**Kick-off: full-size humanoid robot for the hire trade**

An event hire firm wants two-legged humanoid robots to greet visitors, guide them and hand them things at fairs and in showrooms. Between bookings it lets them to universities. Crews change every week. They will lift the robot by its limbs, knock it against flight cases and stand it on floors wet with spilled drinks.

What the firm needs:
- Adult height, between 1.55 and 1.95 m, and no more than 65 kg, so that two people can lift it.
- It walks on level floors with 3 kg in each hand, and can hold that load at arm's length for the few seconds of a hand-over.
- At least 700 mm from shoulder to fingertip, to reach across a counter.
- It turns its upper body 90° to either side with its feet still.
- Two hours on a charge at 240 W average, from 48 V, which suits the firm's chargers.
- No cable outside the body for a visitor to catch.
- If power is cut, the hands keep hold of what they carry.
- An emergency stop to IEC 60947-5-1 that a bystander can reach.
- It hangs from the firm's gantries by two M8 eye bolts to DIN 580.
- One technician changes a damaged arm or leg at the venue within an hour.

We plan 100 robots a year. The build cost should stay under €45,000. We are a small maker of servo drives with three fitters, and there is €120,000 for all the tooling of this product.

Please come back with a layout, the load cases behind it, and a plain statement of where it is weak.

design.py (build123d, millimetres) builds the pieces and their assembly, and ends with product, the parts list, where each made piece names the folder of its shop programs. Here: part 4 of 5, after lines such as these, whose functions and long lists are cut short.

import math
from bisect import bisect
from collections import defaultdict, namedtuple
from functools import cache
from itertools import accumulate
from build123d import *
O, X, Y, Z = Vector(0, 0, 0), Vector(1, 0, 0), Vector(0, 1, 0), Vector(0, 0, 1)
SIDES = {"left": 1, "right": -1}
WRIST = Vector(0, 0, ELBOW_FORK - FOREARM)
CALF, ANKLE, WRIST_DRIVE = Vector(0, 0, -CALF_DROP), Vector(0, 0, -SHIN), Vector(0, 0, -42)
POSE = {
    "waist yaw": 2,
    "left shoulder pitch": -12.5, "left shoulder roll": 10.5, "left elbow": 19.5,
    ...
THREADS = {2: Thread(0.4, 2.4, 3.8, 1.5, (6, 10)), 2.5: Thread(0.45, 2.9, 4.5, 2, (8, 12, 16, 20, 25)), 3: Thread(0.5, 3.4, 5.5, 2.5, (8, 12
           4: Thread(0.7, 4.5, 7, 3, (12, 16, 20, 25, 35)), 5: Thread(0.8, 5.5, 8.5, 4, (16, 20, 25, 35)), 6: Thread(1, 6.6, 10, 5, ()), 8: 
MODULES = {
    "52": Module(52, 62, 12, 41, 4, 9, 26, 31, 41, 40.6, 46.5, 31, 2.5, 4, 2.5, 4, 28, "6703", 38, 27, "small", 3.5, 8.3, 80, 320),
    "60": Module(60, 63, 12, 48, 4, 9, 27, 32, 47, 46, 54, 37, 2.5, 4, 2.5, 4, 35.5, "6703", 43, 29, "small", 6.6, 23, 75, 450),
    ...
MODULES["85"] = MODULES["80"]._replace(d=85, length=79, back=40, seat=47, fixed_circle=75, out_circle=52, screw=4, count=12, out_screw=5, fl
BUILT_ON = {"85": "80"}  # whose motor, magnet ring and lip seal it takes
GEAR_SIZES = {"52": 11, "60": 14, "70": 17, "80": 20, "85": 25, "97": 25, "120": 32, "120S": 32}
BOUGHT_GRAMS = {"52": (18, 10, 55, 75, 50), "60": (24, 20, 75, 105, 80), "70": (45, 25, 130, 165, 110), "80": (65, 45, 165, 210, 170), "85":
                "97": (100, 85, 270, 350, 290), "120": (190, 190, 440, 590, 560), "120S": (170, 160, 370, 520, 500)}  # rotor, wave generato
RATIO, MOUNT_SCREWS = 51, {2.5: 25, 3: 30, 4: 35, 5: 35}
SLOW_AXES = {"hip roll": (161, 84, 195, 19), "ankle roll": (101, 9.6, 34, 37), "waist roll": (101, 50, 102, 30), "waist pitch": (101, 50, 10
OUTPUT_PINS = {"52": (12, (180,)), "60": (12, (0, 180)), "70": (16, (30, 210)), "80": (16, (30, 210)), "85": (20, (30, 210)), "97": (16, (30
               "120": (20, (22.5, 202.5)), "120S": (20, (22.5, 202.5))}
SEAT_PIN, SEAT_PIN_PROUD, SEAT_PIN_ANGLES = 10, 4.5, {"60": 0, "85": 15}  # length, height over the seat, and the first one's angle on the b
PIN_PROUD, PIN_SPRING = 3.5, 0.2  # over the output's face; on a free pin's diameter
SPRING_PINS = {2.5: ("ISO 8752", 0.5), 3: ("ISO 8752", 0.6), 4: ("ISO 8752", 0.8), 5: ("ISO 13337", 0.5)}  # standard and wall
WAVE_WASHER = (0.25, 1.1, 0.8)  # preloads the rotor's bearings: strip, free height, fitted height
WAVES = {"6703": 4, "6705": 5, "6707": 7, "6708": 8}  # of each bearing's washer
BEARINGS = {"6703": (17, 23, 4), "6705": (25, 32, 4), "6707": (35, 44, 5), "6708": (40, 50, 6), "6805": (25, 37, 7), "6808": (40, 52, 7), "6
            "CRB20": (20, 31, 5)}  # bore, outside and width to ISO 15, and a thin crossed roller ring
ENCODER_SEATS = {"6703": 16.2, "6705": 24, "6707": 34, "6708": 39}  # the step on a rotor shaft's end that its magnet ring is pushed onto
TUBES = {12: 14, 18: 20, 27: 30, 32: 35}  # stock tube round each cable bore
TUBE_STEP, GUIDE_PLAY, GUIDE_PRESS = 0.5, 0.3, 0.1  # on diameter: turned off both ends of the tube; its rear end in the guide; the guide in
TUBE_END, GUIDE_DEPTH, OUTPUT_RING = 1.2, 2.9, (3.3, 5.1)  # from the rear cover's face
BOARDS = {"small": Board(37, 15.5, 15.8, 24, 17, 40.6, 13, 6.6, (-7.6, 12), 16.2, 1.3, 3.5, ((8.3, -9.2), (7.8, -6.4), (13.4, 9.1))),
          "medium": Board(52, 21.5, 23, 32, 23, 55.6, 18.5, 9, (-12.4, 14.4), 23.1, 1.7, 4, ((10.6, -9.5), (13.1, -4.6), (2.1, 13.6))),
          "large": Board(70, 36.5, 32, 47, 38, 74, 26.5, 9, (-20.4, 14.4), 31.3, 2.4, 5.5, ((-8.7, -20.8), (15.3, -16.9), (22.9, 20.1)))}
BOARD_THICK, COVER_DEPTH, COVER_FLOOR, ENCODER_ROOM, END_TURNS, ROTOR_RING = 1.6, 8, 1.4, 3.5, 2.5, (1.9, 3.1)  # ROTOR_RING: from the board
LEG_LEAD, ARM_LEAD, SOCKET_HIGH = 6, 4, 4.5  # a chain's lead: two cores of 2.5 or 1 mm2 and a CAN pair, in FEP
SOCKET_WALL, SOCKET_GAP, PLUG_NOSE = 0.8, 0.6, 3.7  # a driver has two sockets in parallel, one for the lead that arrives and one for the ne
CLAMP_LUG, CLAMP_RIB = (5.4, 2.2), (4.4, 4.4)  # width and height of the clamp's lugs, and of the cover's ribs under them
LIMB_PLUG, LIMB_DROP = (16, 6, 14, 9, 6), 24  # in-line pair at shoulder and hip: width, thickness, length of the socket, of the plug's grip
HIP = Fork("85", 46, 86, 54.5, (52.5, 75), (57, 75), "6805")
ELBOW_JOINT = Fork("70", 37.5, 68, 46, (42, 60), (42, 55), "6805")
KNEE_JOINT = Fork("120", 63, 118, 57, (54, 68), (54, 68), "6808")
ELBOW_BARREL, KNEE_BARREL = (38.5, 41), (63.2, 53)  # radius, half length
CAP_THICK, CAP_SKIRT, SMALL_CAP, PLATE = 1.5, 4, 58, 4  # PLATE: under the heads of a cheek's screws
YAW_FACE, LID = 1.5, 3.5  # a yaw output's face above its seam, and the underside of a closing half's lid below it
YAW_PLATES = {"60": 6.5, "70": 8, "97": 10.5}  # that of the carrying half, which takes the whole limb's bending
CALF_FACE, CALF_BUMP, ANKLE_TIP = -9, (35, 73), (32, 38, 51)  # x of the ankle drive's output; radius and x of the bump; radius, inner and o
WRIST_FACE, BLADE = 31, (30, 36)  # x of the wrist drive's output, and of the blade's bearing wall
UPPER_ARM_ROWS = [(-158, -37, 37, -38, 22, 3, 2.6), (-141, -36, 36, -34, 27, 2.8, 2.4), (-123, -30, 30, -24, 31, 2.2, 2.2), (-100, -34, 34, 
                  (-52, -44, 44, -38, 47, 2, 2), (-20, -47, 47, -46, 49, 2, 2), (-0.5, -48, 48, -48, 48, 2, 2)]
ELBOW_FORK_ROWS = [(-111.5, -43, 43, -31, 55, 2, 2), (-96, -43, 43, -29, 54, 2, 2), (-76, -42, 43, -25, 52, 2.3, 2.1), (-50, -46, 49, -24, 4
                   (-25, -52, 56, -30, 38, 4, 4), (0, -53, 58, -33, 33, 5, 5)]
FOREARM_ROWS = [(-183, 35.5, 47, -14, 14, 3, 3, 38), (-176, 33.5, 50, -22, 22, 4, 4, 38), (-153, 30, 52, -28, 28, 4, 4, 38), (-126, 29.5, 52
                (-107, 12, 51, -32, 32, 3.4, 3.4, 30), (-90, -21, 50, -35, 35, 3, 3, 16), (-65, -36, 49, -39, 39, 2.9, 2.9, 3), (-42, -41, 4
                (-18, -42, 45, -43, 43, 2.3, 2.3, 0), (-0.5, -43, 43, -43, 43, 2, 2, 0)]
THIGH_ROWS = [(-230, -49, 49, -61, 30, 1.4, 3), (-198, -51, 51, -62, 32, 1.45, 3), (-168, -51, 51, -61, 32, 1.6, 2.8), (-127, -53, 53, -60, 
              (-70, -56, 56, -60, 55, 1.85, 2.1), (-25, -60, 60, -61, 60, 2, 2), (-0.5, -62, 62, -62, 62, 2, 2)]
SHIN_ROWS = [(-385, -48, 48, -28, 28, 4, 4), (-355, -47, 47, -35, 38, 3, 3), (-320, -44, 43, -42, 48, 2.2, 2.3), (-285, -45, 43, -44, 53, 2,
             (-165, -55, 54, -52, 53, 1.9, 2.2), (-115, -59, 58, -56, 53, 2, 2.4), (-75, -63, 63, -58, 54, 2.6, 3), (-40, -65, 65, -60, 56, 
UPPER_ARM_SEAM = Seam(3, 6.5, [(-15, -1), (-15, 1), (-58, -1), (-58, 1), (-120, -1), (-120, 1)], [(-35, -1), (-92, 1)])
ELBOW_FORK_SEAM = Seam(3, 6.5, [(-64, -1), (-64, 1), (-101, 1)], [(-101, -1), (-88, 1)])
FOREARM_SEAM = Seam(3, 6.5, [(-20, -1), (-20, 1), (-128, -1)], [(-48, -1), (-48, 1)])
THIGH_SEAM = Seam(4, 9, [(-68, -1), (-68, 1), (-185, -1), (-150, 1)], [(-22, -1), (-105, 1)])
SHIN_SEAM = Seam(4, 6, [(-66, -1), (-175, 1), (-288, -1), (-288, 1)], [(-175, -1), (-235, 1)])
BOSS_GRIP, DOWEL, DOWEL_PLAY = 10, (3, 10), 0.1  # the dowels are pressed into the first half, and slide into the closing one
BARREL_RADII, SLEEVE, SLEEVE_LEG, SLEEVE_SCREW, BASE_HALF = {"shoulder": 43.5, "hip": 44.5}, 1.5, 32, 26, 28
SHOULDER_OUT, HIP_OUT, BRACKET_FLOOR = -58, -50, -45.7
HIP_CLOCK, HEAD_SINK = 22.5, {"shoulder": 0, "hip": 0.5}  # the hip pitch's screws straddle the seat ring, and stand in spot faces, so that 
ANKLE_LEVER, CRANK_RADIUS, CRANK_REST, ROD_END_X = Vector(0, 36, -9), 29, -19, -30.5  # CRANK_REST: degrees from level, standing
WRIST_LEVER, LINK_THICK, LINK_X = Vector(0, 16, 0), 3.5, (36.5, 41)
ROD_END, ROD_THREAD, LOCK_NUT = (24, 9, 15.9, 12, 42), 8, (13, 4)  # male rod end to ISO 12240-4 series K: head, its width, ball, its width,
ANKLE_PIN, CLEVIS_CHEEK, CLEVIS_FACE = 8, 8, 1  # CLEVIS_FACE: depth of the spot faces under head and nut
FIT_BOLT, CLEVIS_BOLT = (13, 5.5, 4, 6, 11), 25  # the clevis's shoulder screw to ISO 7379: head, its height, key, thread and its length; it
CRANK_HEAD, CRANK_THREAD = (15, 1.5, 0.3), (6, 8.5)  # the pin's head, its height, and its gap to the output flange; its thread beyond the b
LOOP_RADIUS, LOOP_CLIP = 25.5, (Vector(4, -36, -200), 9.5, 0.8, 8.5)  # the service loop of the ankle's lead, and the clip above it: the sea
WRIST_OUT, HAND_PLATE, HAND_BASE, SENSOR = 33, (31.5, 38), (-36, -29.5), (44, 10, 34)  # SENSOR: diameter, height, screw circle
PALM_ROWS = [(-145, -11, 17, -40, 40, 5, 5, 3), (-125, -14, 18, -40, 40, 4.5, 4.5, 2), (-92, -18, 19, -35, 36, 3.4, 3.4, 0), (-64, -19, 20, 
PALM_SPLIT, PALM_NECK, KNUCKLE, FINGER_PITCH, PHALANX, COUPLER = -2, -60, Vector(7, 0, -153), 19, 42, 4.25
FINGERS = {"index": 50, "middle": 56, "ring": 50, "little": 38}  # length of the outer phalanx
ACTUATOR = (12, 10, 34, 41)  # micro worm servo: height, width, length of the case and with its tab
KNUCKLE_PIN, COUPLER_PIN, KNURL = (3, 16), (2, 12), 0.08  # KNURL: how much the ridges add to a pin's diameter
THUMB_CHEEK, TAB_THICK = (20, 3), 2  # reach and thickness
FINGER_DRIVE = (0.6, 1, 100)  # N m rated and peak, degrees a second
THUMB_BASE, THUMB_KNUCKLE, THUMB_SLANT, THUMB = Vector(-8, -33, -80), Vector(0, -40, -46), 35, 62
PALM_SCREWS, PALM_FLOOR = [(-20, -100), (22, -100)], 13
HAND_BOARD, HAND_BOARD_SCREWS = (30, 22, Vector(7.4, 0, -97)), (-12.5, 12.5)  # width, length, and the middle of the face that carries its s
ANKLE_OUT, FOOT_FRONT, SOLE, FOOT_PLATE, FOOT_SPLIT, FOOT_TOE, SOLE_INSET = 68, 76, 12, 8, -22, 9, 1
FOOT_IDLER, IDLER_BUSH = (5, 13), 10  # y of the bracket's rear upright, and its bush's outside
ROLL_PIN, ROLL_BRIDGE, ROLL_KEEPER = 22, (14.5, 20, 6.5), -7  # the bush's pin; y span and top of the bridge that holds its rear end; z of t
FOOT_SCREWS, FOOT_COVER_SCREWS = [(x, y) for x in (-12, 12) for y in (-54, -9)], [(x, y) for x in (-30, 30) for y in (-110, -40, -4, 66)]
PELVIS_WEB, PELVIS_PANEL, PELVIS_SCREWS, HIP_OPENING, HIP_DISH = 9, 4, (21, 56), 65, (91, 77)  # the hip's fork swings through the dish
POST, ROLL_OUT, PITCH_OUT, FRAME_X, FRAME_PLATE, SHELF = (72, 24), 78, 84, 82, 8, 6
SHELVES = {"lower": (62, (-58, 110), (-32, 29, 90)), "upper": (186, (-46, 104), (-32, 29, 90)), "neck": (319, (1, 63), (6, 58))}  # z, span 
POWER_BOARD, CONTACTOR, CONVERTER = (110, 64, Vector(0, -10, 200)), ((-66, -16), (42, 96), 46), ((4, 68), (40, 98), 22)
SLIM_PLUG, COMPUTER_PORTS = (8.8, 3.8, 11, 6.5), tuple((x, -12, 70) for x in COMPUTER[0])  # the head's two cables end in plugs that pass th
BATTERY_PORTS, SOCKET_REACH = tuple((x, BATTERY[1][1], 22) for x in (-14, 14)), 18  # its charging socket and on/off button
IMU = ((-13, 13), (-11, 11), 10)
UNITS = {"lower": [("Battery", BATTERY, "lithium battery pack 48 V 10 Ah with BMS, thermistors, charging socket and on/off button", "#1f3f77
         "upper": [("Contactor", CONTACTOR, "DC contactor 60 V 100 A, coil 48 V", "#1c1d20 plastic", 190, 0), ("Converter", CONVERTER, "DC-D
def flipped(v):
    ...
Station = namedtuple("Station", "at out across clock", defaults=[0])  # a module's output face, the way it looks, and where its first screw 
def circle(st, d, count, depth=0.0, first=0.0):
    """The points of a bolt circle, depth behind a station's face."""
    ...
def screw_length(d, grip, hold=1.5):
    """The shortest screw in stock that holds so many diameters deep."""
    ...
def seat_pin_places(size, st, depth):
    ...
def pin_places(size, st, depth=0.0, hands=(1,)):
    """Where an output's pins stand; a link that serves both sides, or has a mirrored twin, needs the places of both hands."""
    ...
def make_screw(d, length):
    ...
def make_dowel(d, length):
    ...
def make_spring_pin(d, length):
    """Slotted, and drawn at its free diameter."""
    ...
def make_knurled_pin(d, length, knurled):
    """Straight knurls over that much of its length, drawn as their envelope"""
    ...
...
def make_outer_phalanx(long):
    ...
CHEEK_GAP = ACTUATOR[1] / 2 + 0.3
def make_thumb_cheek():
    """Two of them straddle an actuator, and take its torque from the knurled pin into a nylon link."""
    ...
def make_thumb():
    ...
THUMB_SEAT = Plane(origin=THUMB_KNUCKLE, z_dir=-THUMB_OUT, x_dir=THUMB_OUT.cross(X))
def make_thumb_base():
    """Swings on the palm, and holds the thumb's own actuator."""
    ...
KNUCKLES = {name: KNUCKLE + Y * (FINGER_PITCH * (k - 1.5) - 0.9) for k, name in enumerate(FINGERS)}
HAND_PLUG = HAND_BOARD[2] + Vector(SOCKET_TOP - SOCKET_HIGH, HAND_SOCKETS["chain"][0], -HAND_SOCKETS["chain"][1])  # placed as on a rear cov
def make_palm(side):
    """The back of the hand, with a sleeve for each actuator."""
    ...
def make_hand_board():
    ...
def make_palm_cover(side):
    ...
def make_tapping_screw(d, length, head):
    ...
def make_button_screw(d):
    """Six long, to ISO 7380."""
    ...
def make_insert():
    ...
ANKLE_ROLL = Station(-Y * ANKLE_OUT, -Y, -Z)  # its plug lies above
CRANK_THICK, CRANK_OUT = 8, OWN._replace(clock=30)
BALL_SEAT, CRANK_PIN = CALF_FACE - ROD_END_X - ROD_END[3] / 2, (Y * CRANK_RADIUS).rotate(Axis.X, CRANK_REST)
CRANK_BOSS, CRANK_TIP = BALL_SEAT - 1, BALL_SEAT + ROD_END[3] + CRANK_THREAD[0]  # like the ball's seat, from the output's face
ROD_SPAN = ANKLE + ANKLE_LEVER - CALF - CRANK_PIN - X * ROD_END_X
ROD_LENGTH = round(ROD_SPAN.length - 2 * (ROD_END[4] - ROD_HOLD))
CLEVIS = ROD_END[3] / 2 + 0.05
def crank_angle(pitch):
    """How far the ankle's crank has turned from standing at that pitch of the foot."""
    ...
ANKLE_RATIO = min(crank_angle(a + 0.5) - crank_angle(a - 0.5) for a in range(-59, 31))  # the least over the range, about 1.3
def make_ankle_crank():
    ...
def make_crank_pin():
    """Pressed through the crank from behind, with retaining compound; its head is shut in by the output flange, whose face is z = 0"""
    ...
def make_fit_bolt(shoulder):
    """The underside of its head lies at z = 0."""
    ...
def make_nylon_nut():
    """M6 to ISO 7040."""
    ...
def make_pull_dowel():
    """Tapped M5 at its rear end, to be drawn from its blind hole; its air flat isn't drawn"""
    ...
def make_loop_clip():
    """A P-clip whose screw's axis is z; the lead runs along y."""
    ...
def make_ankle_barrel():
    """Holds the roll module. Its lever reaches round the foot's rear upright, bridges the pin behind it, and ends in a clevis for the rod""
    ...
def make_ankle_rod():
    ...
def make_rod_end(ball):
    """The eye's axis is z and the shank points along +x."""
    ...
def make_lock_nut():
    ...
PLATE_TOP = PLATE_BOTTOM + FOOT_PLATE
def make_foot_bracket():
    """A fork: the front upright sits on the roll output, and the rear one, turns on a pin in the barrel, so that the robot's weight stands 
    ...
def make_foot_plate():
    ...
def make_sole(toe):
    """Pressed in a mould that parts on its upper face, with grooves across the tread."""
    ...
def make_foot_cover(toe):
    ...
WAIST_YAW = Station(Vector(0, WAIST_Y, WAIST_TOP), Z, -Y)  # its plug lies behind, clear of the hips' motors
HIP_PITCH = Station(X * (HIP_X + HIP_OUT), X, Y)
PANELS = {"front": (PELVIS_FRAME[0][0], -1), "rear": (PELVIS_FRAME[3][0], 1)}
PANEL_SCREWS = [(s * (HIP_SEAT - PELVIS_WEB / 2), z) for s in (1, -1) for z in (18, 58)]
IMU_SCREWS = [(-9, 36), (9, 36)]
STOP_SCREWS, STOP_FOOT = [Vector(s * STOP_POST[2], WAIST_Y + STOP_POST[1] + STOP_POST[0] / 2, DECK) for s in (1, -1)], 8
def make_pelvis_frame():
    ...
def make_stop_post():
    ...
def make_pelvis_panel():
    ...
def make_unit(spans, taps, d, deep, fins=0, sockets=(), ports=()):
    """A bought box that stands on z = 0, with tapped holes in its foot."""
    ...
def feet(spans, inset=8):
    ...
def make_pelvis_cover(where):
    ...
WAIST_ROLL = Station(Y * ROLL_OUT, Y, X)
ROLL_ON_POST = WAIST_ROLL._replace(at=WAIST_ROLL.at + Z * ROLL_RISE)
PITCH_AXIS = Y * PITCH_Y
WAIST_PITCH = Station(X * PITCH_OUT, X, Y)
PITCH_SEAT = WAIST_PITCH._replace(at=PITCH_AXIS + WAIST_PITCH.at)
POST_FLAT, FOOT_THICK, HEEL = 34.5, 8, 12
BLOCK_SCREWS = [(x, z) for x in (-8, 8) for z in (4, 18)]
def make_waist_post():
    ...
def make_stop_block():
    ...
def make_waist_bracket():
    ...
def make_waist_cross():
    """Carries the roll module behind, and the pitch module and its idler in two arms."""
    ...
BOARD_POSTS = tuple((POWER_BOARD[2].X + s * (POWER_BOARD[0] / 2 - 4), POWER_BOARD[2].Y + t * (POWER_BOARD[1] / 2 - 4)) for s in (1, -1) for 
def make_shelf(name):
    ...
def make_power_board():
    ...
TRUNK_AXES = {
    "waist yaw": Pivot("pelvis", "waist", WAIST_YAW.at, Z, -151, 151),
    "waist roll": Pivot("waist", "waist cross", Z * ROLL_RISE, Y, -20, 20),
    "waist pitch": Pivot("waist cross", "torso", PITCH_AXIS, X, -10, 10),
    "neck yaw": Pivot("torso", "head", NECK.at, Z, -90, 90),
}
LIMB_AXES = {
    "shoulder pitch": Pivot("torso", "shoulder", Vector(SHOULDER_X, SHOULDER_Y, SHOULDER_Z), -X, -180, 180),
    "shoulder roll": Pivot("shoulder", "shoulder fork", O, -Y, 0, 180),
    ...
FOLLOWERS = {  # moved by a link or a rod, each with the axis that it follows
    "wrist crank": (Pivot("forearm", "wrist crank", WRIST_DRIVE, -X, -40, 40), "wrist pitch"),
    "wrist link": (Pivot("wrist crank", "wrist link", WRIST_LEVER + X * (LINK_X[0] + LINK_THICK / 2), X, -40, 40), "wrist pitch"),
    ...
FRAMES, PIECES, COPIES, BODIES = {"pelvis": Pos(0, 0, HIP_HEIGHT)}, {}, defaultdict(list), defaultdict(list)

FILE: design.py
JOINTS, MOUNTS, JOINS, LOOPS, COUPLES, DRIVES = {}, {}, [], [], [], []


def listed(v):
    return [round(c, 5) + 0.0 for c in v]


class Link:
    """One body. Points and ways are given for the left side, in the link's own frame."""

    def __init__(self, name, side=1):
        self.side, self.name = side, name if name in FRAMES else f"{'left' if side > 0 else 'right'} {name}"
        self.frame = FRAMES[self.name]

    def sided(self, v):
        return Vector(v) if self.side > 0 else flipped(Vector(v))

    def point(self, v):
        return (self.frame * Pos(self.sided(v))).position

    def way(self, v):
        return self.point(v) - self.frame.position

    def at(self, origin, z=Z, x=None):
        """A piece's place; without x, any turn about z will do."""
        return self.name, self.frame * Plane(origin=self.sided(origin), z_dir=self.sided(z), x_dir=x and self.sided(x)).location

    def station(self, st):
        return self.at(st.at, st.out, st.across.rotate(Axis(O, st.out), st.clock))

    @property
    def own(self):
        return self.name, self.frame


def hinge(name, pivot, angle, side=1, word=""):
    parent = Link(pivot.parent, side)
    axis = parent.sided(pivot.axis) * side
    FRAMES[word + pivot.child] = parent.frame * Location(parent.sided(pivot.at), axis, angle)
    JOINTS[word + name] = {"name": word + name, "type": "hinge", "on": parent.name, "moves": word + pivot.child, "at": listed(parent.point(pivot.at)), "axis": listed(parent.way(pivot.axis) * side),
                           "range": [round(pivot.low - angle, 1), round(pivot.high - angle, 1)]}


def set_axes():
    for name, pivot in TRUNK_AXES.items():
        hinge(name, pivot, POSE.get(name, 0))
    for word, side in SIDES.items():
        for name, pivot in LIMB_AXES.items():
            hinge(name, pivot, POSE.get(f"{word} {name}", 0), side, f"{word} ")
        for name, (pivot, leader) in FOLLOWERS.items():
            angle = POSE.get(f"{word} {leader}", 0)
            hinge(name, pivot, crank_angle(angle) if name == "ankle crank" else angle, side, f"{word} ")


# ======== The list of pieces
SILVER, GREY, BLACK, DARK = "#c4c7cc paint", "#8e9196 paint", "#1c1d20 paint", "#3a3d42 paint"
WROUGHT, STRONG, SHEET, CAST, NYLON = "aluminium 6061-T6", "aluminium 7075-T6", "aluminium 5052-H32", "aluminium A356", "PA12"  # the foundry delivers the castings in T6
TOUGH = "alloy steel 42CrMo4"  # as sold, quenched and tempered


def made(name, shape, material=WROUGHT, finish="aluminium", **more):
    PIECES[name] = shape, {"folder": name.lower().replace(" ", "_"), "material": material, "finish": finish, **more}
    return name


def bought(name, shape, what, **more):
    PIECES[name] = shape, {"bought": what, **more}
    return name


def tapped(d, holes, deep):
    """The tapped holes of a bought unit, each as its mouth and its way in."""
    return [{"male": False, "d": d, "pitch": THREADS[d].pitch, "from": listed(p), "to": listed(Vector(p) + way * deep)} for p, way in holes]


def copies(name):
    return [place * PIECES[name][0] for place in COPIES[name]]


def copy(piece, site):
    COPIES[piece].append(site[1])
    BODIES[site[0]].append(f"{piece}-{len(COPIES[piece])}")
    return BODIES[site[0]][-1]


def shifted(site, local, body=None):
    return body or site[0], site[1] * local


def way_of(site, v=Z):
    return (site[1] * Pos(v)).position - site[1].position


class Bench:
    """A sub-assembly, with its steps in order."""

    def __init__(self, name):
        self.name, self.steps = name, []

    def step(self, names, way=None, travel=60):
        self.steps.append({"put": names, **({"from": listed(way), "travel": round(travel, 1)} if self.steps else {})})
        return names

    def put(self, piece, site, way=None, travel=60):
        """One copy; it comes along its own z unless a way is given."""
        return self.step([copy(piece, site)], way or way_of(site), travel)[0]

    def put_all(self, piece, sites, travel, sign=1):
        return self.step([copy(piece, s) for s in sites], way_of(sites[0]) * sign, travel)

    def screws(self, d, length, sites, well=0):
        """They come down a well of that depth."""
        self.put_all(bought(f"Screw M{d}x{length}", make_screw(d, length), f"ISO4762 M{d}x{length}"), sites, length + 1 + well)

    def dowels(self, d, length, sites, host):
        JOINS.extend([n, host, "press"] for n in self.put_all(bought(f"Dowel {d}x{length}", make_dowel(d, length), f"ISO2338 {d}x{length}"), sites, length + 1))

    def spring_pins(self, d, length, sites, *hosts):
        pin = bought(f"Spring pin {d}x{length}", make_spring_pin(d, length), f"slotted spring pin {d} x {length}, {SPRING_PINS[d][0]}", material="spring steel", finish="blackened steel", flexible=True)
        JOINS.extend([n, host, "press"] for n in self.put_all(pin, sites, length + 1) for host in hosts)

    def inserts(self, sites, host):
        JOINS.extend([n, host, "press"] for n in self.put_all(bought("Insert M3", make_insert(), "INSERT M3x4"), sites, 6))

    def bearing(self, number, site, inner_body, sign=1, travel=40):
        """Both rings; site is the outer ring's."""
        bore, outside, width = BEARINGS[number]
        what = f"{'crossed roller bearing' if number.startswith('CRB') else 'ball bearing'} {number}, {bore} x {outside} x {width}"
        races = [(f"Bearing {number} {word} ring", make_race(number, word == "outer"), body) for word, body in (("outer", site[0]), ("inner", inner_body))]
        return self.step([copy(bought(name, shape, what, material="bearing steel 100Cr6", finish="steel", grams=round(shape.volume * 0.006, 1)), (body, site[1])) for name, shape, body in races], way_of(site) * sign, travel)

    def grommet(self, bore, site, host):
        JOINS.append([self.put(bought(f"Grommet {bore}", make_grommet(bore), f"cable grommet for a {bore} mm hole", material="rubber EPDM", finish="black rubber"), site, travel=6), host, "press"])

    def cap(self, d, site, host, boss=False):
        JOINS.append([self.put(made(f"{'Foot cap' if boss else 'Cap'} {d}", make_cap(d, boss)), site, travel=10), host, "press"])

    def take(self, other, way=None, travel=80):
        first = not self.steps
        self.steps += [{"group": other.name, "steps": other.steps}, {"put": [f"@{other.name}"], **({} if first else {"from": listed(way), "travel": round(travel, 1)})}]


# ======== A joint module, and its screws to both links
Mount = namedtuple("Mount", "size fixed back lead sockets")  # back: the rear cover's face
CHAIN_ENDS = {"neck yaw": -1, "left ankle roll": 1, "right ankle roll": -1}  # the socket that takes a terminator; the hand boards and the inertial sensor have their own


def chain_sockets(bench, side, sites, board):
    piece = bought(f"Chain socket {side:g}", make_chain_socket(side), f"keyed board socket {side:g} x {side:g}, 2 power and 2 signal contacts, {30 if side > 8 else 12} A", material="PA6", finish="black plastic")
    sockets = bench.put_all(piece, sites, 5)
    JOINS.extend([socket, board, "solder"] for socket in sockets)
    return sockets


def chain_plug(bench, board, lead, site, socket, ends=False):
    side = BOARDS[board].socket
    name, what = ("terminator", "keyed plug with a 120 ohm resistor across its CAN contacts") if ends else ("plug", f"keyed right-angle plug, 2 power and 2 signal crimp contacts, for one {lead} mm lead")
    piece = bought(f"Chain {name} {board} {lead}", make_chain_plug(side, lead), what, material="PA6", finish="black plastic")
    JOINS.append([bench.put(piece, site, travel=PLUG_NOSE + 2.5), socket, "press"])


def connect(bench, joint):
    """Plugs in the lead that arrives and the one that leaves, and screws the clamp over both."""
    size, _, back, lead, sockets = MOUNTS[joint]
    board = MODULES[size].board
    for hand, socket in zip((1, -1), sockets):
        chain_plug(bench, board, lead, shifted(back, Pos(socket_place(board, hand))), socket, CHAIN_ENDS.get(joint) == hand)
    bench.put(made(f"Lead clamp {board} {lead}", make_lead_clamp(board, lead)), back, travel=lead + 1)
    bench.screws(2, 6, [shifted(back, Pos(p + Z * CLAMP_LUG[1])) for p in clamp_screws(board)])


def output_pins(bench, size, out, hosts):
    d, length = MODULES[size].out_screw, OUTPUT_PINS[size][0]
    bench.spring_pins(d, length, [shifted(out, Pos(p)) for p in pin_places(size, OWN, length - PIN_PROUD)], *hosts)


def seat_pins(bench, size, fixed, host):
    m = MODULES[size]
    bench.spring_pins(m.screw, SEAT_PIN, [shifted(fixed, Pos(p)) for p in seat_pin_places(size, OWN, m.seat + SEAT_PIN - SEAT_PIN_PROUD)], host)


def module(joint, size, fixed, out, pinned):
    """Builds the module aside; fixed and out are its output face as the two links see it. Gives the pieces that hold the output's pins too."""
    m, s, b, rotor = MODULES[size], stack(size), BOARDS[MODULES[size].board], f"{joint} rotor"
    bench, spindle, up, width = Bench(f"{joint} module"), Bench(f"{joint} spindle"), way_of(fixed), BEARINGS[m.bearing][2]
    spins = lambda z=0.0: shifted(fixed, Pos(0, 0, z), rotor)
    over = lambda z: shifted(fixed, Pos(0, 0, z) * Rot(180, 0, 0))
    ratio, rated, peak, rpm = next((gear for axis, gear in SLOW_AXES.items() if joint.endswith(axis)), (RATIO, m.rated, m.peak, m.rpm))
    geared, lead = size if ratio == RATIO else f"{size} ratio {ratio}", LEG_LEAD if any(word in joint for word in ("hip", "knee", "ankle")) else ARM_LEAD
    gear, motor, grams = f"strain wave reducer size {GEAR_SIZES[size]}, {ratio}:1, with crossed roller bearing", f"frameless torque motor {m.stator} mm, 48 V", BOUGHT_GRAMS[size]
    kin, steel = BUILT_ON.get(size, size), {"material": "alloy steel 42CrMo4", "finish": "steel"}
    magnet = lambda name, shape, bore, d: bought(name, shape, f"absolute encoder magnet ring {bore:g} x {d}", material="steel", finish="#303236 plastic", grams=round(shape.volume * 0.006, 1))

    shaft = spindle.put(made(f"Rotor shaft {size}", make_rotor_shaft(size), STRONG), spins())
    magnets = spindle.put(bought(f"Motor rotor {kin}", make_magnet_rotor(kin), motor, **steel, grams=grams[0]), spins(s.iron[0]), -up)
    cam = spindle.put(bought(f"Wave generator {geared}", make_wave_generator(size), gear, **steel, grams=grams[1]), spins(2 - m.back))
    front = spindle.bearing(m.bearing, shifted(fixed, Pos(0, 0, s.front_bearing), out[0]), rotor)

    housing = bench.put(made(f"Motor housing {size}", make_motor_housing(size)), fixed)
    rear = bench.bearing(m.bearing, shifted(fixed, Pos(0, 0, s.wall - width)), rotor, travel=m.length / 2)
    stator = bench.put(bought(f"Motor stator {kin}", make_stator(kin), motor, material="copper", finish="copper", grams=grams[2]), shifted(fixed, Pos(0, 0, s.wall - stack(kin).wall)))
    bench.take(spindle, up, m.length)
    threads = [t for c in gear_taps(size) for t in tapped(c.d, [(c.at, c.way)], c.depth)]
    ring, cup = bench.step([copy(bought(f"Circular spline {geared}", make_gear_ring(size), gear, material=TOUGH if size == HIP.module else WROUGHT, finish="blackened steel", grams=grams[3]), fixed),
                            copy(bought(f"Flexspline {geared}", make_flexspline(size), gear, **steel, grams=grams[4], threads=threads), out)], up)
    length, depth = tie_screw(m)
    bench.screws(m.screw, length, [shifted(fixed, Pos(p)) for p in tie_places(m.fixed_circle, m.count, depth)])
    seal = bench.put(bought(f"Lip seal {kin}", make_lip_seal(kin), f"rotary lip seal FKM {s.boss} x {m.flange} x 3", material="rubber FKM", finish="#6b4226 rubber"), shifted(fixed, Pos(0, 0, -m.front)), travel=12)
    # The front bearing's outer ring floats in the flange, and this spring takes up what the stack strays
    bench.put(bought(f"Wave washer {m.bearing}", make_wave_washer(m.bearing), f"wave spring washer for bearing {m.bearing}, {WAVES[m.bearing]} waves, free height {WAVE_WASHER[1]}", material="spring steel", finish="steel", flexible=True),
              shifted(out, Pos(0, 0, s.front_bearing + width)), travel=12)
    flange = bench.put(made(f"Output flange {size}", make_output_flange(size), STRONG), out, travel=25)
    bench.screws(s.tie, 6 if s.tie == 2 else 12, [shifted(out, Pos(p)) for p in tie_places(m.out_circle, m.out_count, s.tie + 0.3)])
    if pinned:
        output_pins(bench, size, out, (flange, cup))
    tube = bench.put(made(f"Cable tube {size}", make_cable_tube(size)), out, -up, m.length)
    bench.grommet(m.bore, out, flange)
    # The board reads the rotor's ring to 14 bits a motor turn. The ring on the cable tube turns with the output and says which turn that is, so the joint knows its angle when the power comes on
    encoder = bench.put(magnet(f"Encoder ring {kin}", make_encoder_ring(kin), ENCODER_SEATS[m.bearing], b.ring), spins(s.ledge + ROTOR_RING[0]), -up, 14)
    driver = Bench(f"{joint} driver")
    board = driver.put(made(f"Driver board {m.board}", make_driver_board(m.board), "FR4", "green"), over(s.ledge))
    sockets = chain_sockets(driver, b.socket, [shifted(over(s.ledge), Pos(socket_place(m.board, hand) + Z * BOARD_THICK)) for hand in (1, -1)], board)
    bench.take(driver, -up, 12)
    second = bench.put(magnet(f"Output encoder ring {m.bore}", make_output_ring(size), TUBES[m.bore] - TUBE_STEP, b.out_ring), shifted(out, Pos(0, 0, OUTPUT_RING[0] - m.length)), -up, 8)
    lid = Bench(f"{joint} cover")
    cover = lid.put(made(f"Rear cover {m.board}", make_rear_cover(m.board)), over(-m.length))
    guide = lid.put(made(f"Tube guide {m.bore}", make_tube_guide(m.bore), "acetal (POM)", "black plastic"), over(-m.length), up, 10)
    bench.take(lid, -up, 12)
    bench.screws(2, 10, [shifted(over(-m.length), Pos(p)) for p in circle(OWN, 2 * b.screws, 2, 2.4, 90)])
    JOINS.extend([[stator, housing, "glue"], [magnets, shaft, "glue"], [encoder, shaft, "glue"], [tube, flange, "glue"], [second, tube, "glue"], [seal, ring, "press"], [rear[0], housing, "glue"],
                  [guide, cover, "press"], *([part, shaft, "press"] for part in (cam, front[1], rear[1]))])

    MOUNTS[joint] = Mount(size, fixed, over(-m.length), lead, sockets)
    turned_by, lever = JOINTS[joint.replace("wrist pitch", "wrist crank").replace("ankle pitch", "ankle crank")], ANKLE_RATIO if joint.endswith("ankle pitch") else 1
    JOINTS[rotor] = {"name": rotor, "type": "hinge", "on": fixed[0], "moves": rotor, "at": listed((fixed[1] * Pos(0, 0, s.wall - width / 2)).position), "axis": turned_by["axis"]}
    COUPLES.append({"follows": rotor, "drive": turned_by["name"], "ratio": -ratio if turned_by["on"] == fixed[0] else ratio, "between": [cam, cup], "unit": True})
    DRIVES.append({"joint": joint, "by": [stator, magnets], "rated": round(rated * lever, 1), "peak": round(peak * lever, 1), "speed": round(6 * rpm / lever), "brake": False})
    return bench, (flange, cup)


def mount(bench, joint, size, fixed, out, pinned=True, plugged=True):
    """Seats a module and screws it down from its output side. One whose seat hides its back is plugged first, with the far ends of its leads still loose, or on a service loop."""
    m = MODULES[size]
    (length, depth), (built, hosts) = mount_screw(m), module(joint, size, fixed, out, pinned)
    if plugged:
        connect(built, joint)
    bench.take(built, way_of(fixed), m.length + 8)
    bench.screws(m.screw, length, [shifted(fixed, Pos(p)) for p in circle(OWN, m.fixed_circle, m.count, depth)])
    return hosts


def bolt_on(bench, size, out, plate, well=0):
    """The screws of an output, their heads a plate's thickness off its face."""
    m = MODULES[size]
    bench.screws(m.out_screw, screw_length(m.out_screw, plate + m.disc), [shifted(out, Pos(p)) for p in circle(OWN, m.out_circle, m.out_count, -plate)], well)


def shell(name, form, which, side):
    """A limb shell; the shoulder's halves serve both arms."""
    if form is shoulder_fork:
        return made(name.capitalize(), make_shell(form, which), CAST, SILVER)
    return made(f"{'Left' if side > 0 else 'Right'} {name}", make_shell(form, which) if side > 0 else make_shell(form, which, side), CAST, SILVER)


def close(bench, link, rows, seam, first, piece, way, heads):
    """Dowels into the half that is there, the other half from way, and the cross screws from heads."""
    points = [p for p, _ in rim_points(rows, seam, way)]
    bench.dowels(*DOWEL, [link.at(p - way * (DOWEL[1] / 2), way) for p in points[len(seam.screws):]], first)
    second = bench.put(piece, link.own, link.way(way), 75)
    bench.screws(seam.screw, screw_length(seam.screw, BOSS_GRIP), [link.at(p + heads * BOSS_GRIP, heads) for p in points[:len(seam.screws)]])
    return second

def hang(bench, word, yaw, size, fork, station, link, piece, plugged=False):
    """A yaw module under a fork, and the carrying half of the next link on its output."""
    out = link.station(YAW_OUT)
    mount(bench, f"{word} {yaw}", size, fork.station(station), out, plugged=plugged)
    half = bench.put(piece, link.own, way_of(out), 12)
    bolt_on(bench, size, out, YAW_FACE + YAW_PLATES[size])
    return half


def bend(bench, word, side, joint, fork, stations, hub, upper, lower, shells):
    """Elbow or knee: idler and module into the upper link, its outer half, and the lower link's driven cheek."""
    rows, seam, inner_half, outer_half, cheek_piece = shells
    seat, out = upper.station(stations[0]), lower.station(stations[1])
    idler = bench.bearing(fork.idler, upper.at(stations[0].at - X * (fork.face + hub - BEARINGS[fork.idler][2]), -X), lower.name, -1, 100)
    JOINS.append([idler[0], inner_half, "press"])
    mount(bench, f"{word} {joint}", fork.module, seat, out)
    close(bench, upper, rows, seam, inner_half, outer_half, X, -X)
    driven = bench.put(cheek_piece, lower.own, lower.way(X), 70)
    bolt_on(bench, fork.module, out, PLATE)
    bench.cap(fork.cap, lower.at(X * fork.drive[1], X), driven)
    return driven, idler[1]


# ======== Hand
def actuator(bench, joint, fixed, moving, stud):
    """Gives its case and its output."""
    what = "micro worm-gear servo actuator 7.4 V with encoder and serial bus, self-locking"
    case = copy(bought("Finger actuator" if stud else "Thumb actuator", make_actuator_case(stud), what, material="steel", finish="blackened steel", grams=17), fixed)
    hub = copy(bought("Actuator output", make_ring(3, 6, ACTUATOR[1]), what, material="steel", finish="steel", grams=2), shifted(fixed, Pos(0, -ACTUATOR[1] / 2, 0) * Rot(-90, 0, 0), moving))
    bench.step([case, hub], way_of(fixed, -Z), ACTUATOR[3])
    DRIVES.append({"joint": joint, "by": [case, hub], "rated": FINGER_DRIVE[0], "peak": FINGER_DRIVE[1], "speed": FINGER_DRIVE[2], "brake": False})
    return case, hub


def tapping_screws(bench, sites):
    bench.put_all(bought("Tapping screw 2.2x6.5", make_tapping_screw(2.2, 6.5, 4), "TAPPING 2.2x6.5"), sites, 8)


def knurled_pin(bench, name, size, knurled, site, hosts, way=-1):
    """Lies along the site's y, its knurled end at the origin."""
    d, length = size
    piece = bought(name, make_knurled_pin(d, length, knurled), f"hardened pin {d} x {length}, straight knurl over {knurled}", material="steel", finish="steel")
    pin = bench.put_all(piece, [shifted(site, Rot(-90, 0, 0))], length + 1, way)[0]
    JOINS.extend([pin, host, "press"] for host in hosts)


def knuckle_pin(bench, site, hosts, y=-KNUCKLE_PIN[1] / 2):
    knurled_pin(bench, "Knurled drive pin", KNUCKLE_PIN, KNUCKLE_PIN[1], shifted(site, Pos(0, y, 0)), hosts, 1)


def thumb_cheeks(bench, site, host):
    lies = [shifted(site, Rot(90, 0, 0) * Pos(0, 0, z)) for z in (CHEEK_GAP, -CHEEK_GAP - THUMB_CHEEK[1])]
    plates = [bench.put(made("Thumb cheek", make_thumb_cheek()), lie, way_of(site), 14) for lie in lies]
    JOINS.extend([plate, host, "glue"] for plate in plates)
    return plates


def tab_screw(bench, site):
    tapping_screws(bench, [shifted(site, Pos(TAB) * Rot(0, -90, 0))])


def hand(word, side):
    bench, link = Bench(f"{word} hand"), Link("hand", side)
    palm = bench.put(made(f"{word.capitalize()} palm", make_palm(side), NYLON, SILVER), link.own)
    top = Station(Z * PALM_ROWS[-1][0], Z, X)
    bench.inserts([link.at(p) for p in circle(top, SENSOR[2], 4, 0, 45)], palm)
    bench.put(bought("Force sensor", make_force_sensor(), "six-axis force and torque sensor 44 x 10, 5 to 24 V, CAN", material=STRONG, finish="blackened steel", grams=45,
                     threads=tapped(3, [(p, -Z) for p in circle(OWN, SENSOR[2], 4)], 7)), link.at(SENSOR_TOP.at, Z, X), travel=10)
    bench.screws(3, 8, [link.at(p) for p in circle(SENSOR_TOP, SENSOR[2], 4, 6, 45)])
    bracket = bench.put(made("Hand bracket", make_hand_bracket()), link.own, travel=10)
    bench.screws(3, 8, [link.at(p) for p in circle(SENSOR_TOP, SENSOR[2], 4, HAND_BASE[0] - HAND_BASE[1] + 3.3)])
    driver, mouth = Bench(f"{word} hand board"), link.at(HAND_PLUG, -X, Z)
    board = driver.put(made("Hand board", make_hand_board(), "FR4", "green"), link.at(HAND_BOARD[2], X, Y * -side))
    socket = chain_sockets(driver, BOARDS["small"].socket, [shifted(mouth, Pos(0, 0, SOCKET_TOP - SOCKET_HIGH))], board)[0]
    bench.take(driver, link.way(-X), 25)
    tapping_screws(bench, [link.at(HAND_BOARD[2] + Y * y, -X) for y in HAND_BOARD_SCREWS])
    chain_plug(bench, "small", ARM_LEAD, mouth, socket)

    for name, at in KNUCKLES.items():
        finger, root = Bench(f"{word} {name} finger"), link.at(at, Z, X)
        inner, tip = shifted(root, Pos(), f"{word} {name} finger"), shifted(root, Pos(0, 0, -PHALANX), f"{word} {name} tip")
        case, hub = actuator(finger, inner[0], root, inner[0], True)
        lie = Plane(origin=COUPLER_ROOT + Y * (ACTUATOR[1] / 2 + 0.2), x_dir=COUPLER_TIP - COUPLER_ROOT, z_dir=Y).location
        finger.put(made("Finger link", make_finger_link(), "stainless steel 304", "steel"), shifted(root, lie, f"{word} {name} link"), travel=5)
        outer = Bench(tip[0])
        shaft = outer.put(made(f"Outer phalanx {FINGERS[name]}", make_outer_phalanx(FINGERS[name]), NYLON, GREY), tip)
        knurled_pin(outer, "Knurled link pin", COUPLER_PIN, ACTUATOR[1], shifted(tip, Pos(COUPLER, -ACTUATOR[1] / 2, COUPLER)), [shaft])  # the inner phalanx's cheeks shut it in
        finger.take(outer, way_of(root, -Y), 8)
        phalanx = finger.put(made("Inner phalanx", make_inner_phalanx(), STRONG), inner, way_of(root, X), 20)
        knuckle_pin(finger, inner, [phalanx, hub], CHEEKS[0][0])
        knurled_pin(finger, "Knurled hinge pin", KNUCKLE_PIN, 2, shifted(inner, Pos(0, CHEEKS[0][0], -PHALANX)), [phalanx])
        bench.take(finger, link.way(-Z), ACTUATOR[3])
        JOINS.append([case, palm, "press"])
        tab_screw(bench, root)
        stud = lambda p: listed((root[1] * Pos(p + Y * (ACTUATOR[1] / 2 + 0.95))).position)
        JOINTS[f"{word} {name} link"]["at"] = stud(COUPLER_ROOT)
        LOOPS.append({"between": [f"{word} {name} link", tip[0]], "at": stud(COUPLER_TIP), "axis": listed(way_of(root, Y))})

    thumb, base, tip = Bench(f"{word} thumb"), Link("thumb base", side), Link("thumb", side)
    seat, swing = base.at(THUMB_KNUCKLE, THUMB_SEAT.z_dir, THUMB_SEAT.x_dir), link.at(THUMB_BASE, Y, X)
    root, end, outer = base.at(O, Y, X), shifted(seat, Pos(), tip.name), Bench(f"{word} thumb tip")
    holder = thumb.put(made("Thumb base", make_thumb_base(), NYLON, SILVER), base.own)
    carriers = thumb_cheeks(thumb, root, holder)
    case, hub = actuator(thumb, f"{word} thumb flexion", seat, tip.name, False)
    JOINS.append([case, holder, "press"])
    tab_screw(thumb, seat)
    plates = thumb_cheeks(outer, end, outer.put(made("Thumb", make_thumb(), NYLON, GREY), end))
    thumb.take(outer, way_of(seat, -Z), 20)
    knuckle_pin(thumb, end, [*plates, hub])
    case, hub = actuator(thumb, f"{word} thumb swing", swing, base.name, False)
    thumb.steps[-1].update({"from": listed(link.way(Y)), "travel": 20})
    knuckle_pin(thumb, root, [*carriers, hub])
    bench.take(thumb, link.way(-Y), ACTUATOR[3])
    JOINS.append([case, palm, "press"])
    tab_screw(bench, swing)
    bench.put(made(f"{word.capitalize()} palm cover", make_palm_cover(side), NYLON, BLACK), link.own, link.way(-X), 30)
    tapping_screws(bench, [link.at((PALM_SPLIT - TAB_THICK, y, z), -X) for y, z in PALM_SCREWS])
    return bench, bracket


# ======== Arm and leg, each built aside on the front half of its upper fork
def arm(word, side):
    bench = Bench(f"{word} arm")
    fork, upper, elbow, fore, crank, bar, wrist, palm = (Link(n, side) for n in ("shoulder fork", "upper arm", "elbow fork", "forearm", "wrist crank", "wrist link", "wrist", "hand"))
    front = bench.put(shell("shoulder fork front", shoulder_fork, True, side), fork.own)
    inner = hang(bench, word, "arm yaw", "70", fork, ARM_YAW, upper, shell("upper arm inner", upper_arm, False, side))
    driven, race = bend(bench, word, side, "elbow", ELBOW_JOINT, (ELBOW_SEAT, ELBOW_OUT), ELBOW_BARREL[1] - 1, upper, elbow,
                        (UPPER_ARM_ROWS, UPPER_ARM_SEAM, inner, shell("upper arm outer", upper_arm, True, side), shell("elbow fork outer", elbow_fork, True, side)))
    connect(bench, f"{word} arm yaw")
    inner = hang(bench, word, "forearm turn", "60", elbow, FOREARM_TURN, fore, shell("forearm inner", forearm, False, side), True)
    idle = close(bench, elbow, ELBOW_FORK_ROWS, ELBOW_FORK_SEAM, driven, shell("elbow fork inner", elbow_fork, False, side), -X, -X)
    bench.cap(ELBOW_JOINT.cap, elbow.at(-X * ELBOW_JOINT.idle[1], -X), idle)
    JOINS.append([race, idle, "glue"])

    out = crank.at(X * WRIST_FACE, X, Y)
    mount(bench, f"{word} wrist pitch", "52", fore.station(WRIST_SEAT._replace(clock=WRIST_SEAT.clock + 180)), out)  # its plug lies above, where the forearm is wider
    bench.grommet(MODULES["52"].bore, shifted(out, Pos(0, 0, CRANK_PLATE)), bench.put(made("Wrist crank", make_wrist_crank(), STRONG), out, travel=10))
    bolt_on(bench, "52", out, CRANK_PLATE - 2.8)
    races = bench.bearing("CRB20", fore.at(WRIST + X * (BLADE[1] - BEARINGS["CRB20"][2]), X), wrist.name)
    barrel = bench.put(made("Wrist barrel", make_wrist_barrel(), WROUGHT, DARK), wrist.at(O, Z * side, X), wrist.way(-X))
    JOINS.extend([[races[0], inner, "glue"], [races[1], barrel, "press"]])
    lever = wrist.at(TRUNNION.at, X, Y)
    horn = bench.put(made("Wrist lever", make_wrist_lever(), STRONG), lever, travel=10)
    bench.screws(2.5, 8, [wrist.at(p, X) for p in circle(TRUNNION, LEVER_CIRCLE, 6, 2.7 - LEVER_THICK)])
    liner = bought("Lead liner", make_liner(), f"flanged polymer plain bush {LINER[0]} x {TRUNNION_BORE} x {LINER[2]}", material="acetal (POM)", finish="black plastic")
    JOINS.append([bench.put(liner, shifted(lever, Pos(0, 0, LEVER_THICK)), travel=10), horn, "press"])
    flat = bar.at(-X * (LINK_THICK / 2), X, -Z)
    link = bench.put(made("Wrist link", make_wrist_link(), STRONG), flat, travel=10)
    bushes = bench.put_all(bought("Link bush", make_ring(5, 7, LINK_THICK), "bronze plain bush 5 x 7 x 3.5", material="sintered bronze", finish="brass"),
                           [shifted(flat, Pos(x, 0, z)) for x, z in ((0, 0), (LINK_LENGTH, LINK_STEP))], 6)
    JOINS.extend([bush, link, "press"] for bush in bushes)
    pin = bought("Shoulder screw", make_shoulder_screw(), "low-head shoulder screw 5 x 4, M4, with thread-locking patch", material="steel", finish="steel",
                 threads=[{"male": True, "d": 4, "pitch": 0.7, "from": [0, 0, 0], "to": [0, 0, -4]}])
    bench.put_all(pin, [shifted(out, Pos(WRIST_LEVER.Y, 0, CRANK_PLATE)), shifted(lever, Pos(WRIST_LEVER.Y, 0, LEVER_THICK))], 10)
    LOOPS.append({"between": [bar.name, wrist.name], "at": listed(wrist.point(WRIST_LEVER + X * (LINK_X[1] + LINK_THICK / 2))), "axis": listed(wrist.way(X))})
    close(bench, fore, FOREARM_ROWS, FOREARM_SEAM, inner, shell("forearm outer", forearm, True, side), X, X)

    out = palm.station(WRIST_FLEX._replace(across=X * side))  # one bracket serves both hands
    mount(bench, f"{word} wrist flexion", "52", wrist.station(WRIST_FLEX), out, plugged=False)
    built, bracket = hand(word, side)
    bench.take(built, way_of(out))
    bolt_on(bench, "52", out, HAND_PLATE[1] - WRIST_OUT - 2.8)
    JOINS.append([bench.put(made("Wrist plate", make_wrist_plate(), SHEET), palm.at(-Y * HAND_PLATE[1], -Y, X * side), travel=5), bracket, "glue"])  # adhesive film, peeled off to reach the hand's screws
    connect(bench, f"{word} wrist flexion")
    JOINS.append([bench.put(made("Wrist cap", make_cap(WRIST_CAP), WROUGHT, DARK), wrist.at(Y * WRIST_BACK, Y), travel=10), barrel, "press"])
    return bench, front


def foot(word, side):
    bench, link = Bench(f"{word} foot"), Link("foot", side)
    plate = bench.put(made("Foot plate", make_foot_plate()), link.own)
    for toe, name in ((True, "Toe"), (False, "Heel")):
        cover, places = Bench(f"{word} {name.lower()} cover"), [Vector(x, y, PLATE_TOP) for x, y in FOOT_COVER_SCREWS if (y < FOOT_SPLIT) == toe]
        cover.inserts([link.at(p, -Z) for p in places], cover.put(made(f"{name} cover", make_foot_cover(toe), NYLON, SILVER), link.own))
        bench.take(cover, link.way(Z), 20)
        bench.screws(3, 8, [link.at(p - Z * 3, -Z) for p in places])
    bracket = bench.put(made("Foot bracket", make_foot_bracket(), STRONG), link.own, travel=40)
    bench.screws(5, 16, [link.at((x, y, PLATE_TOP + FOOT_TOE)) for x, y in FOOT_SCREWS])
    wide = FOOT_IDLER[1] - FOOT_IDLER[0]
    bush = bought("Foot bush", make_ring(ANKLE_PIN + 0.04, IDLER_BUSH, wide), f"PTFE-lined steel plain bush {ANKLE_PIN} x {IDLER_BUSH} x {wide}, ISO 3547", material="steel", finish="steel")
    JOINS.append([bench.put(bush, link.at(Y * FOOT_IDLER[0], Y), travel=10), bracket, "press"])
    for toe, name in ((True, "Toe"), (False, "Heel")):
        JOINS.append([bench.put(made(f"{name} sole", make_sole(toe), "rubber EPDM", "black rubber"), link.own, link.way(-Z), 10), plate, "glue"])
    return bench, bracket


def ankle_rod(word, side):
    bench, bar, crank, ankle = Bench(f"{word} ankle rod"), Link("ankle rod", side), Link("ankle crank", side), Link("ankle", side)
    balls = [crank.at(CRANK_PIN + X * ROD_END_X, -X), ankle.at(ANKLE_LEVER, -X)]
    top, bottom = (place.position for _, place in balls)
    along, what, reach = (bottom - top).normalized(), f"rod end M{ROD_THREAD} male, ISO 12240-4 series K", (ROD_SPAN.length - ROD_LENGTH) / 2
    eye, site = along.cross(ankle.way(X)).cross(along), lambda at, z, x: (bar.name, Plane(origin=at, z_dir=z, x_dir=x).location)
    bench.put(made("Ankle rod", make_ankle_rod(), STRONG), site(top + along * reach, along, eye))
    shank = [{"male": True, "d": ROD_THREAD, "pitch": THREADS[ROD_THREAD].pitch, "from": [17, 0, 0], "to": [ROD_END[4], 0, 0]}]
    for name, centre, way, ball in zip(("upper", "lower"), (top, bottom), (along, -along), balls):
        end = Bench(f"{bench.name} {name} end")
        end.step([copy(bought("Rod end", make_rod_end(False), what, material="steel", finish="steel", grams=32, threads=shank), site(centre, eye, way)),
                  copy(bought("Rod end ball", make_rod_end(True), what, material="steel", finish="steel", grams=10), ball)])
        end.put(bought(f"Lock nut M{ROD_THREAD}", make_lock_nut(), f"ISO4035 M{ROD_THREAD}"), site(centre + way * (reach - LOCK_NUT[1]), way, eye), travel=21)
        bench.take(end, -way, 17)
    LOOPS.append({"between": [bar.name, ankle.name], "type": "ball", "at": listed(bottom), "axis": listed(ankle.way(X))})
    return bench, balls


def fit_bolt(bench, shoulder, site):
    """Its head clamps a rod end's ball endwise, and its shoulder fills the ball."""
    _, _, _, d, long = FIT_BOLT
    thread = [{"male": True, "d": d, "pitch": THREADS[d].pitch, "from": [0, 0, -shoulder], "to": [0, 0, -shoulder - long]}]
    bench.put(bought(f"Shoulder screw {ANKLE_PIN}x{shoulder}", make_fit_bolt(shoulder), f"shoulder screw {ANKLE_PIN} x {shoulder}, M{d}, ISO 7379, class 12.9, with thread lock", material="alloy steel 42CrMo4",
                     finish="blackened steel", threads=thread), site, travel=shoulder + long + 1)

def leg(word, side):
    bench = Bench(f"{word} leg")
    fork, upper, lower, crank, ankle, sole = (Link(n, side) for n in ("hip fork", "thigh", "shin", "ankle crank", "ankle", "foot"))
    front = bench.put(shell("hip fork front", hip_fork, True, side), fork.own)
    inner = hang(bench, word, "hip yaw", "97", fork, HIP_YAW, upper, shell("thigh inner", thigh, False, side))
    outer, race = bend(bench, word, side, "knee", KNEE_JOINT, (KNEE_SEAT, KNEE_OUT), KNEE_BARREL[1] + 5, upper, lower,
                       (THIGH_ROWS, THIGH_SEAM, inner, shell("thigh outer", thigh, True, side), shell("shin outer", shin, True, side)))
    connect(bench, f"{word} hip yaw")
    face = crank.at(X * CALF_FACE, -X, CRANK_PIN)
    out = shifted(face, Rot(0, 0, CRANK_OUT.clock))
    mount(bench, f"{word} ankle pitch", "80", lower.station(CALF_SEAT), out, plugged=False)
    lever = Bench(f"{word} ankle crank")
    eye = lever.put(made("Ankle crank", make_ankle_crank(), STRONG), face)
    stud = made("Crank pin", make_crank_pin(), TOUGH, "blackened steel",
                threads=[{"male": True, "d": ANKLE_PIN, "pitch": THREADS[ANKLE_PIN].pitch, "from": [0, 0, CRANK_TIP - CRANK_THREAD[1]], "to": [0, 0, CRANK_TIP]}])
    JOINS.append([lever.put(stud, shifted(face, Pos(CRANK_RADIUS, 0, 0)), -way_of(face), CRANK_TIP + 3), eye, "press"])
    bench.take(lever, way_of(face), 20)
    bolt_on(bench, "80", out, CRANK_THICK - 3.3)

    joint = Bench(f"{word} ankle")
    barrel = joint.put(made("Ankle barrel", make_ankle_barrel(), STRONG, DARK), ankle.own)
    fixed, out = ankle.station(ANKLE_ROLL), sole.station(ANKLE_ROLL)
    seat_pins(joint, "60", fixed, barrel)
    hosts = mount(joint, f"{word} ankle roll", "60", fixed, out, pinned=False, plugged=False)
    connect(joint, f"{word} ankle roll")  # plugs and clamp come down into the barrel's window, and the driver from behind, along the bridge's grooves
    shoe, bracket = foot(word, side)
    joint.take(shoe, sole.way(-Z), 70)
    pin = bought("Roll pin", make_pull_dowel(), f"hardened pull dowel {ANKLE_PIN} m6 x {ROLL_PIN}, ISO 8735", material="bearing steel 100Cr6", finish="steel")
    JOINS.append([joint.put(pin, ankle.at(Y * (ROLL_BRIDGE[1] - ROLL_PIN), Y), travel=ROLL_PIN + 1), barrel, "press"])
    keeper = ankle.at((0, ROLL_BRIDGE[1], ROLL_KEEPER), Y)
    joint.put(bought("Washer M4", make_ring(4.3, 9, 0.8), "ISO7089 M4"), keeper, travel=26)
    joint.put(bought("Button screw M4x6 with thread lock", make_button_screw(4), "ISO7380 M4x6"), shifted(keeper, Pos(0, 0, 0.8)), travel=26)
    output_pins(joint, "60", out, hosts)
    bolt_on(joint, "60", out, FOOT_FRONT - CAP_SKIRT - ANKLE_OUT)
    joint.cap(SMALL_CAP, sole.at(-Y * FOOT_FRONT, -Y), bracket, True)
    bar, balls = ankle_rod(word, side)
    joint.take(bar, ankle.way(Y), 30)
    cheek_ = CLEVIS + CLEVIS_CHEEK - CLEVIS_FACE
    fit_bolt(joint, CLEVIS_BOLT, shifted(balls[1], Pos(0, 0, cheek_)))
    seat = shifted(balls[1], Pos(0, 0, -cheek_) * Rot(180, 0, 0))
    joint.put(bought("Washer M6", make_ring(6.4, 12, 1.6), "ISO7089 M6"), seat, travel=11)
    joint.put(bought("Nylon-insert nut M6", make_nylon_nut(), "ISO7040 M6"), shifted(seat, Pos(0, 0, 1.6)), travel=10)
    pivots = [joint.bearing("6902", lower.at(ANKLE + way * ANKLE_TIP[1], way), ankle.name, travel=10) for way in (X, -X)]
    bench.take(joint, lower.way(-X))
    bench.put(bought("Crank nut with thread lock", make_lock_nut(), f"ISO4035 M{ANKLE_PIN}"), shifted(balls[0], Pos(0, 0, ROD_END[3] / 2)), travel=CRANK_THREAD[0] + 1)
    seat = lower.at(LOOP_CLIP[0], -X, Y)
    bench.put(bought("Loop clip", make_loop_clip(), f"nylon P-clip for a {LEG_LEAD} mm cable", material="PA6", finish="black plastic"), seat, travel=10)
    bench.screws(3, 8, [shifted(seat, Pos(0, 0, 2 * LOOP_CLIP[2]))])
    connect(bench, f"{word} ankle pitch")

    idle = close(bench, lower, SHIN_ROWS, SHIN_SEAM, outer, shell("shin inner", shin, False, side), -X, -X)
    JOINS.extend([[race, idle, "glue"], [pivots[0][0], outer, "glue"], [pivots[1][0], idle, "glue"], *([p[1], barrel, "press"] for p in pivots)])
    bench.cap(KNEE_JOINT.cap, lower.at(-X * KNEE_JOINT.idle[1], -X), idle)
    for at, way, host in ((CALF + X * CALF_BUMP[1], X, outer), (ANKLE + X * ANKLE_TIP[2], X, outer), (ANKLE - X * ANKLE_TIP[2], -X, idle)):
        bench.cap(SMALL_CAP, lower.at(at, way), host)
    return bench, front


def limb_joint(fork):
    """Where the two halves of a limb's connector meet, on the front cheek."""
    return Vector(0, -fork.face - PLATE - LIMB_PLUG[1] / 2, -LIMB_DROP)


def attach(bench, word, side, joint, limb, form, rows, seam):
    """Shoulder or hip: the barrel on the pitch output, its roll module, and the limb's fork round it."""
    fork, roll, size, pitch = BARRELS[joint]
    barrel, yoke, (front_end, _, screws) = Link(joint, side), Link(f"{joint} fork", side), sleeve_span(joint)
    upright = barrel.at(O, Z * side, X)
    bracket = bench.put(made(f"{joint.capitalize()} bracket", make_barrel_bracket(joint), STRONG), upright, barrel.way(X), 20)
    bolt_on(bench, size, barrel.station(pitch), BRACKET_FLOOR - pitch.at.X - HEAD_SINK[joint])
    races = bench.bearing(fork.idler, barrel.at(Y * (fork.idle[0] - 2), -Y), yoke.name, travel=110)
    fixed, out = barrel.station(roll), yoke.station(roll)
    if joint == "hip":
        seat_pins(bench, fork.module, fixed, bracket)
    # The service loop of the pitch module's lead is drawn out through the seat ring, and the roll module is plugged and clamped in front of the barrel with its back turned up.
    # Both leads leave the clamp toward the bore, so they pass the ring; the loop is laid round the motor's back before the sleeve goes on
    mount(bench, f"{word} {joint} roll", fork.module, fixed, out)
    bench.put(made(f"{joint.capitalize()} sleeve", make_barrel_sleeve(joint), SHEET), upright, barrel.way(X), 80)
    for way in (Z, -Z):
        bench.put(bought("Button screw M3x6 with thread lock", make_button_screw(3), "ISO7380 M3x6"), barrel.at(Vector(-SLEEVE_SCREW, screws, 0) + way * BARREL_RADII[joint], way), travel=7)
    built, front = limb(word, side)
    bench.take(built, yoke.way(-Y), 60)
    bolt_on(bench, fork.module, out, PLATE)
    # The limb unplugs here, under its front cap; the socket is stuck on the cheek with adhesive film
    site, what = yoke.at(limb_joint(fork), Z, X), "in-line connector pair with latch, 2 power and 2 signal contacts, 30 A"
    JOINS.append([bench.put(bought("Limb socket", make_limb_connector(False), what, material="PA6", finish="black plastic"), site, yoke.way(-Y), 15), front, "glue"])
    bench.put(bought("Limb plug", make_limb_connector(True), what, material="PA6", finish="black plastic"), site, travel=LIMB_PLUG[4] + 1)
    rear = close(bench, yoke, rows, seam, front, shell(f"{joint} fork rear", form, False, side), Y, Y)
    bench.cap(fork.cap, yoke.at(-Y * fork.drive[1], -Y), front)
    bench.cap(fork.cap, yoke.at(Y * fork.idle[1], Y), rear)
    JOINS.extend([[races[0], bracket, "press"], [races[1], rear, "glue"]])


# ======== Trunk and head
def pelvis(bench):
    link = Link("pelvis")
    bench.put(made("Pelvis frame", make_pelvis_frame()), link.own)
    for word, side in SIDES.items():
        # The two stand back to back, 8 apart: the left one's plug lies in front and the right one's behind
        mount(bench, f"{word} hip pitch", "120S", Link("pelvis", side).station(HIP_PITCH._replace(across=Y * side)), Link("hip", side).station(BARRELS["hip"][3]))
    mount(bench, "waist yaw", "80", link.station(WAIST_YAW), Link("waist").station(OWN))
    bench.put(made("Stop post", make_stop_post(), STRONG), link.own, travel=45)
    bench.screws(5, 16, [link.at(p + Z * STOP_FOOT) for p in STOP_SCREWS])
    for where, (y, way) in PANELS.items():
        panel, site = Bench(f"{where} pelvis panel"), link.at(Y * y, Y * way, -X * way)
        panel.put(made("Pelvis panel", make_pelvis_panel()), site)
        if way > 0:
            taps = tuple((x, 0) for x, _ in IMU_SCREWS)
            panel.put(bought("Inertial sensor", make_unit(IMU, taps, 3, 6), "inertial measurement unit 9 to 60 V, CAN with 120 ohm terminator", material=WROUGHT, finish="#b3261e paint", grams=20, threads=tapped(3, [((*p, 0), Z) for p in taps], 6)),
                      shifted(site, Pos(0, IMU_SCREWS[0][1], 0) * Rot(180, 0, 0)), travel=10)
            panel.screws(3, 8, [shifted(site, Pos(x, z, PELVIS_PANEL)) for x, z in IMU_SCREWS])
        bench.take(panel, Y * way, 20)
        bench.screws(4, 12, [shifted(site, Pos(x, z, PELVIS_PANEL)) for x, z in PANEL_SCREWS])
        bench.put(made(f"Pelvis cover {where}", make_pelvis_cover(where), NYLON, SILVER), link.own, Y * way, 110)
        bench.screws(3, 8, [shifted(site, Pos(s * PELVIS_SCREWS[0], PELVIS_SCREWS[1], PELVIS_PANEL + 4)) for s in (1, -1)])


def waist(bench):
    post, cross, torso = Link("waist"), Link("waist cross"), Link("torso")
    bench.put(made("Waist post", make_waist_post()), post.own, travel=20)
    site = post.at(-Y * POST_FLAT, -Y, X)
    bench.put(made("Stop block", make_stop_block()), site, travel=10)
    bench.screws(3, 12, [shifted(site, Pos(x, z, 6.5)) for x, z in BLOCK_SCREWS])
    bracket = bench.put(made("Waist bracket", make_waist_bracket(), STRONG), post.own, travel=25)
    bench.spring_pins(MODULES["80"].out_screw, 10, [post.at(p) for p in pin_places("80", OWN, PIN_PROUD - POST[1])], bracket)
    bolt_on(bench, "80", post.station(OWN), POST[1] + FOOT_THICK)
    gimbal = Bench("waist cross")
    body_ = gimbal.put(made("Waist cross", make_waist_cross(), STRONG), cross.own)
    races = gimbal.bearing("6805", cross.at(PITCH_AXIS + X * (2 - FRAME_X + BEARINGS["6805"][2]), -X), torso.name, travel=10)
    JOINS.append([races[0], body_, "press"])
    mount(gimbal, "waist roll", "80", cross.station(WAIST_ROLL), post.station(ROLL_ON_POST))
    mount(gimbal, "waist pitch", "80", cross.station(PITCH_SEAT), torso.station(WAIST_PITCH))
    bench.take(gimbal, post.way(-Y), 20)
    bolt_on(bench, "80", post.station(ROLL_ON_POST), 8 - 3.3)
    return races[1]


def shelf(name):
    """A shelf with what stands on it."""
    bench, link, top = Bench(f"{name} shelf"), Link("torso"), SHELVES[name][0] + SHELF
    bench.put(made(f"{name.capitalize()} shelf", make_shelf(name)), link.own)
    for piece, spans, what, finish, grams, fins in UNITS.get(name, ()):
        taps = feet(spans)
        shape = make_unit(spans, taps, 4, 8, fins, BATTERY_PORTS * (piece == "Battery"), COMPUTER_PORTS * (piece == "Computer"))
        bench.put(bought(piece, shape, what, material=WROUGHT, finish=finish, grams=grams, threads=tapped(4, [((*p, 0), Z) for p in taps], 8)), link.at(Z * top, Z, X), travel=10)
        bench.screws(4, 12, [link.at((*p, top - SHELF), -Z) for p in taps])
    if name == "upper":
        spacers = [link.at((*p, top)) for p in BOARD_POSTS]
        bench.put_all(bought("Board spacer", make_ring(3.2, 6, POWER_BOARD[2].Z - top), "nylon spacer 3.2 x 6 x 8", material="PA6", finish="white plastic"), spacers, 10)
        bench.put(made("Power board", make_power_board(), "FR4", "green"), link.at(POWER_BOARD[2], Z, X), travel=10)
        bench.screws(3, 16, [link.at((*p, POWER_BOARD[2].Z + BOARD_THICK)) for p in BOARD_POSTS])
    return bench
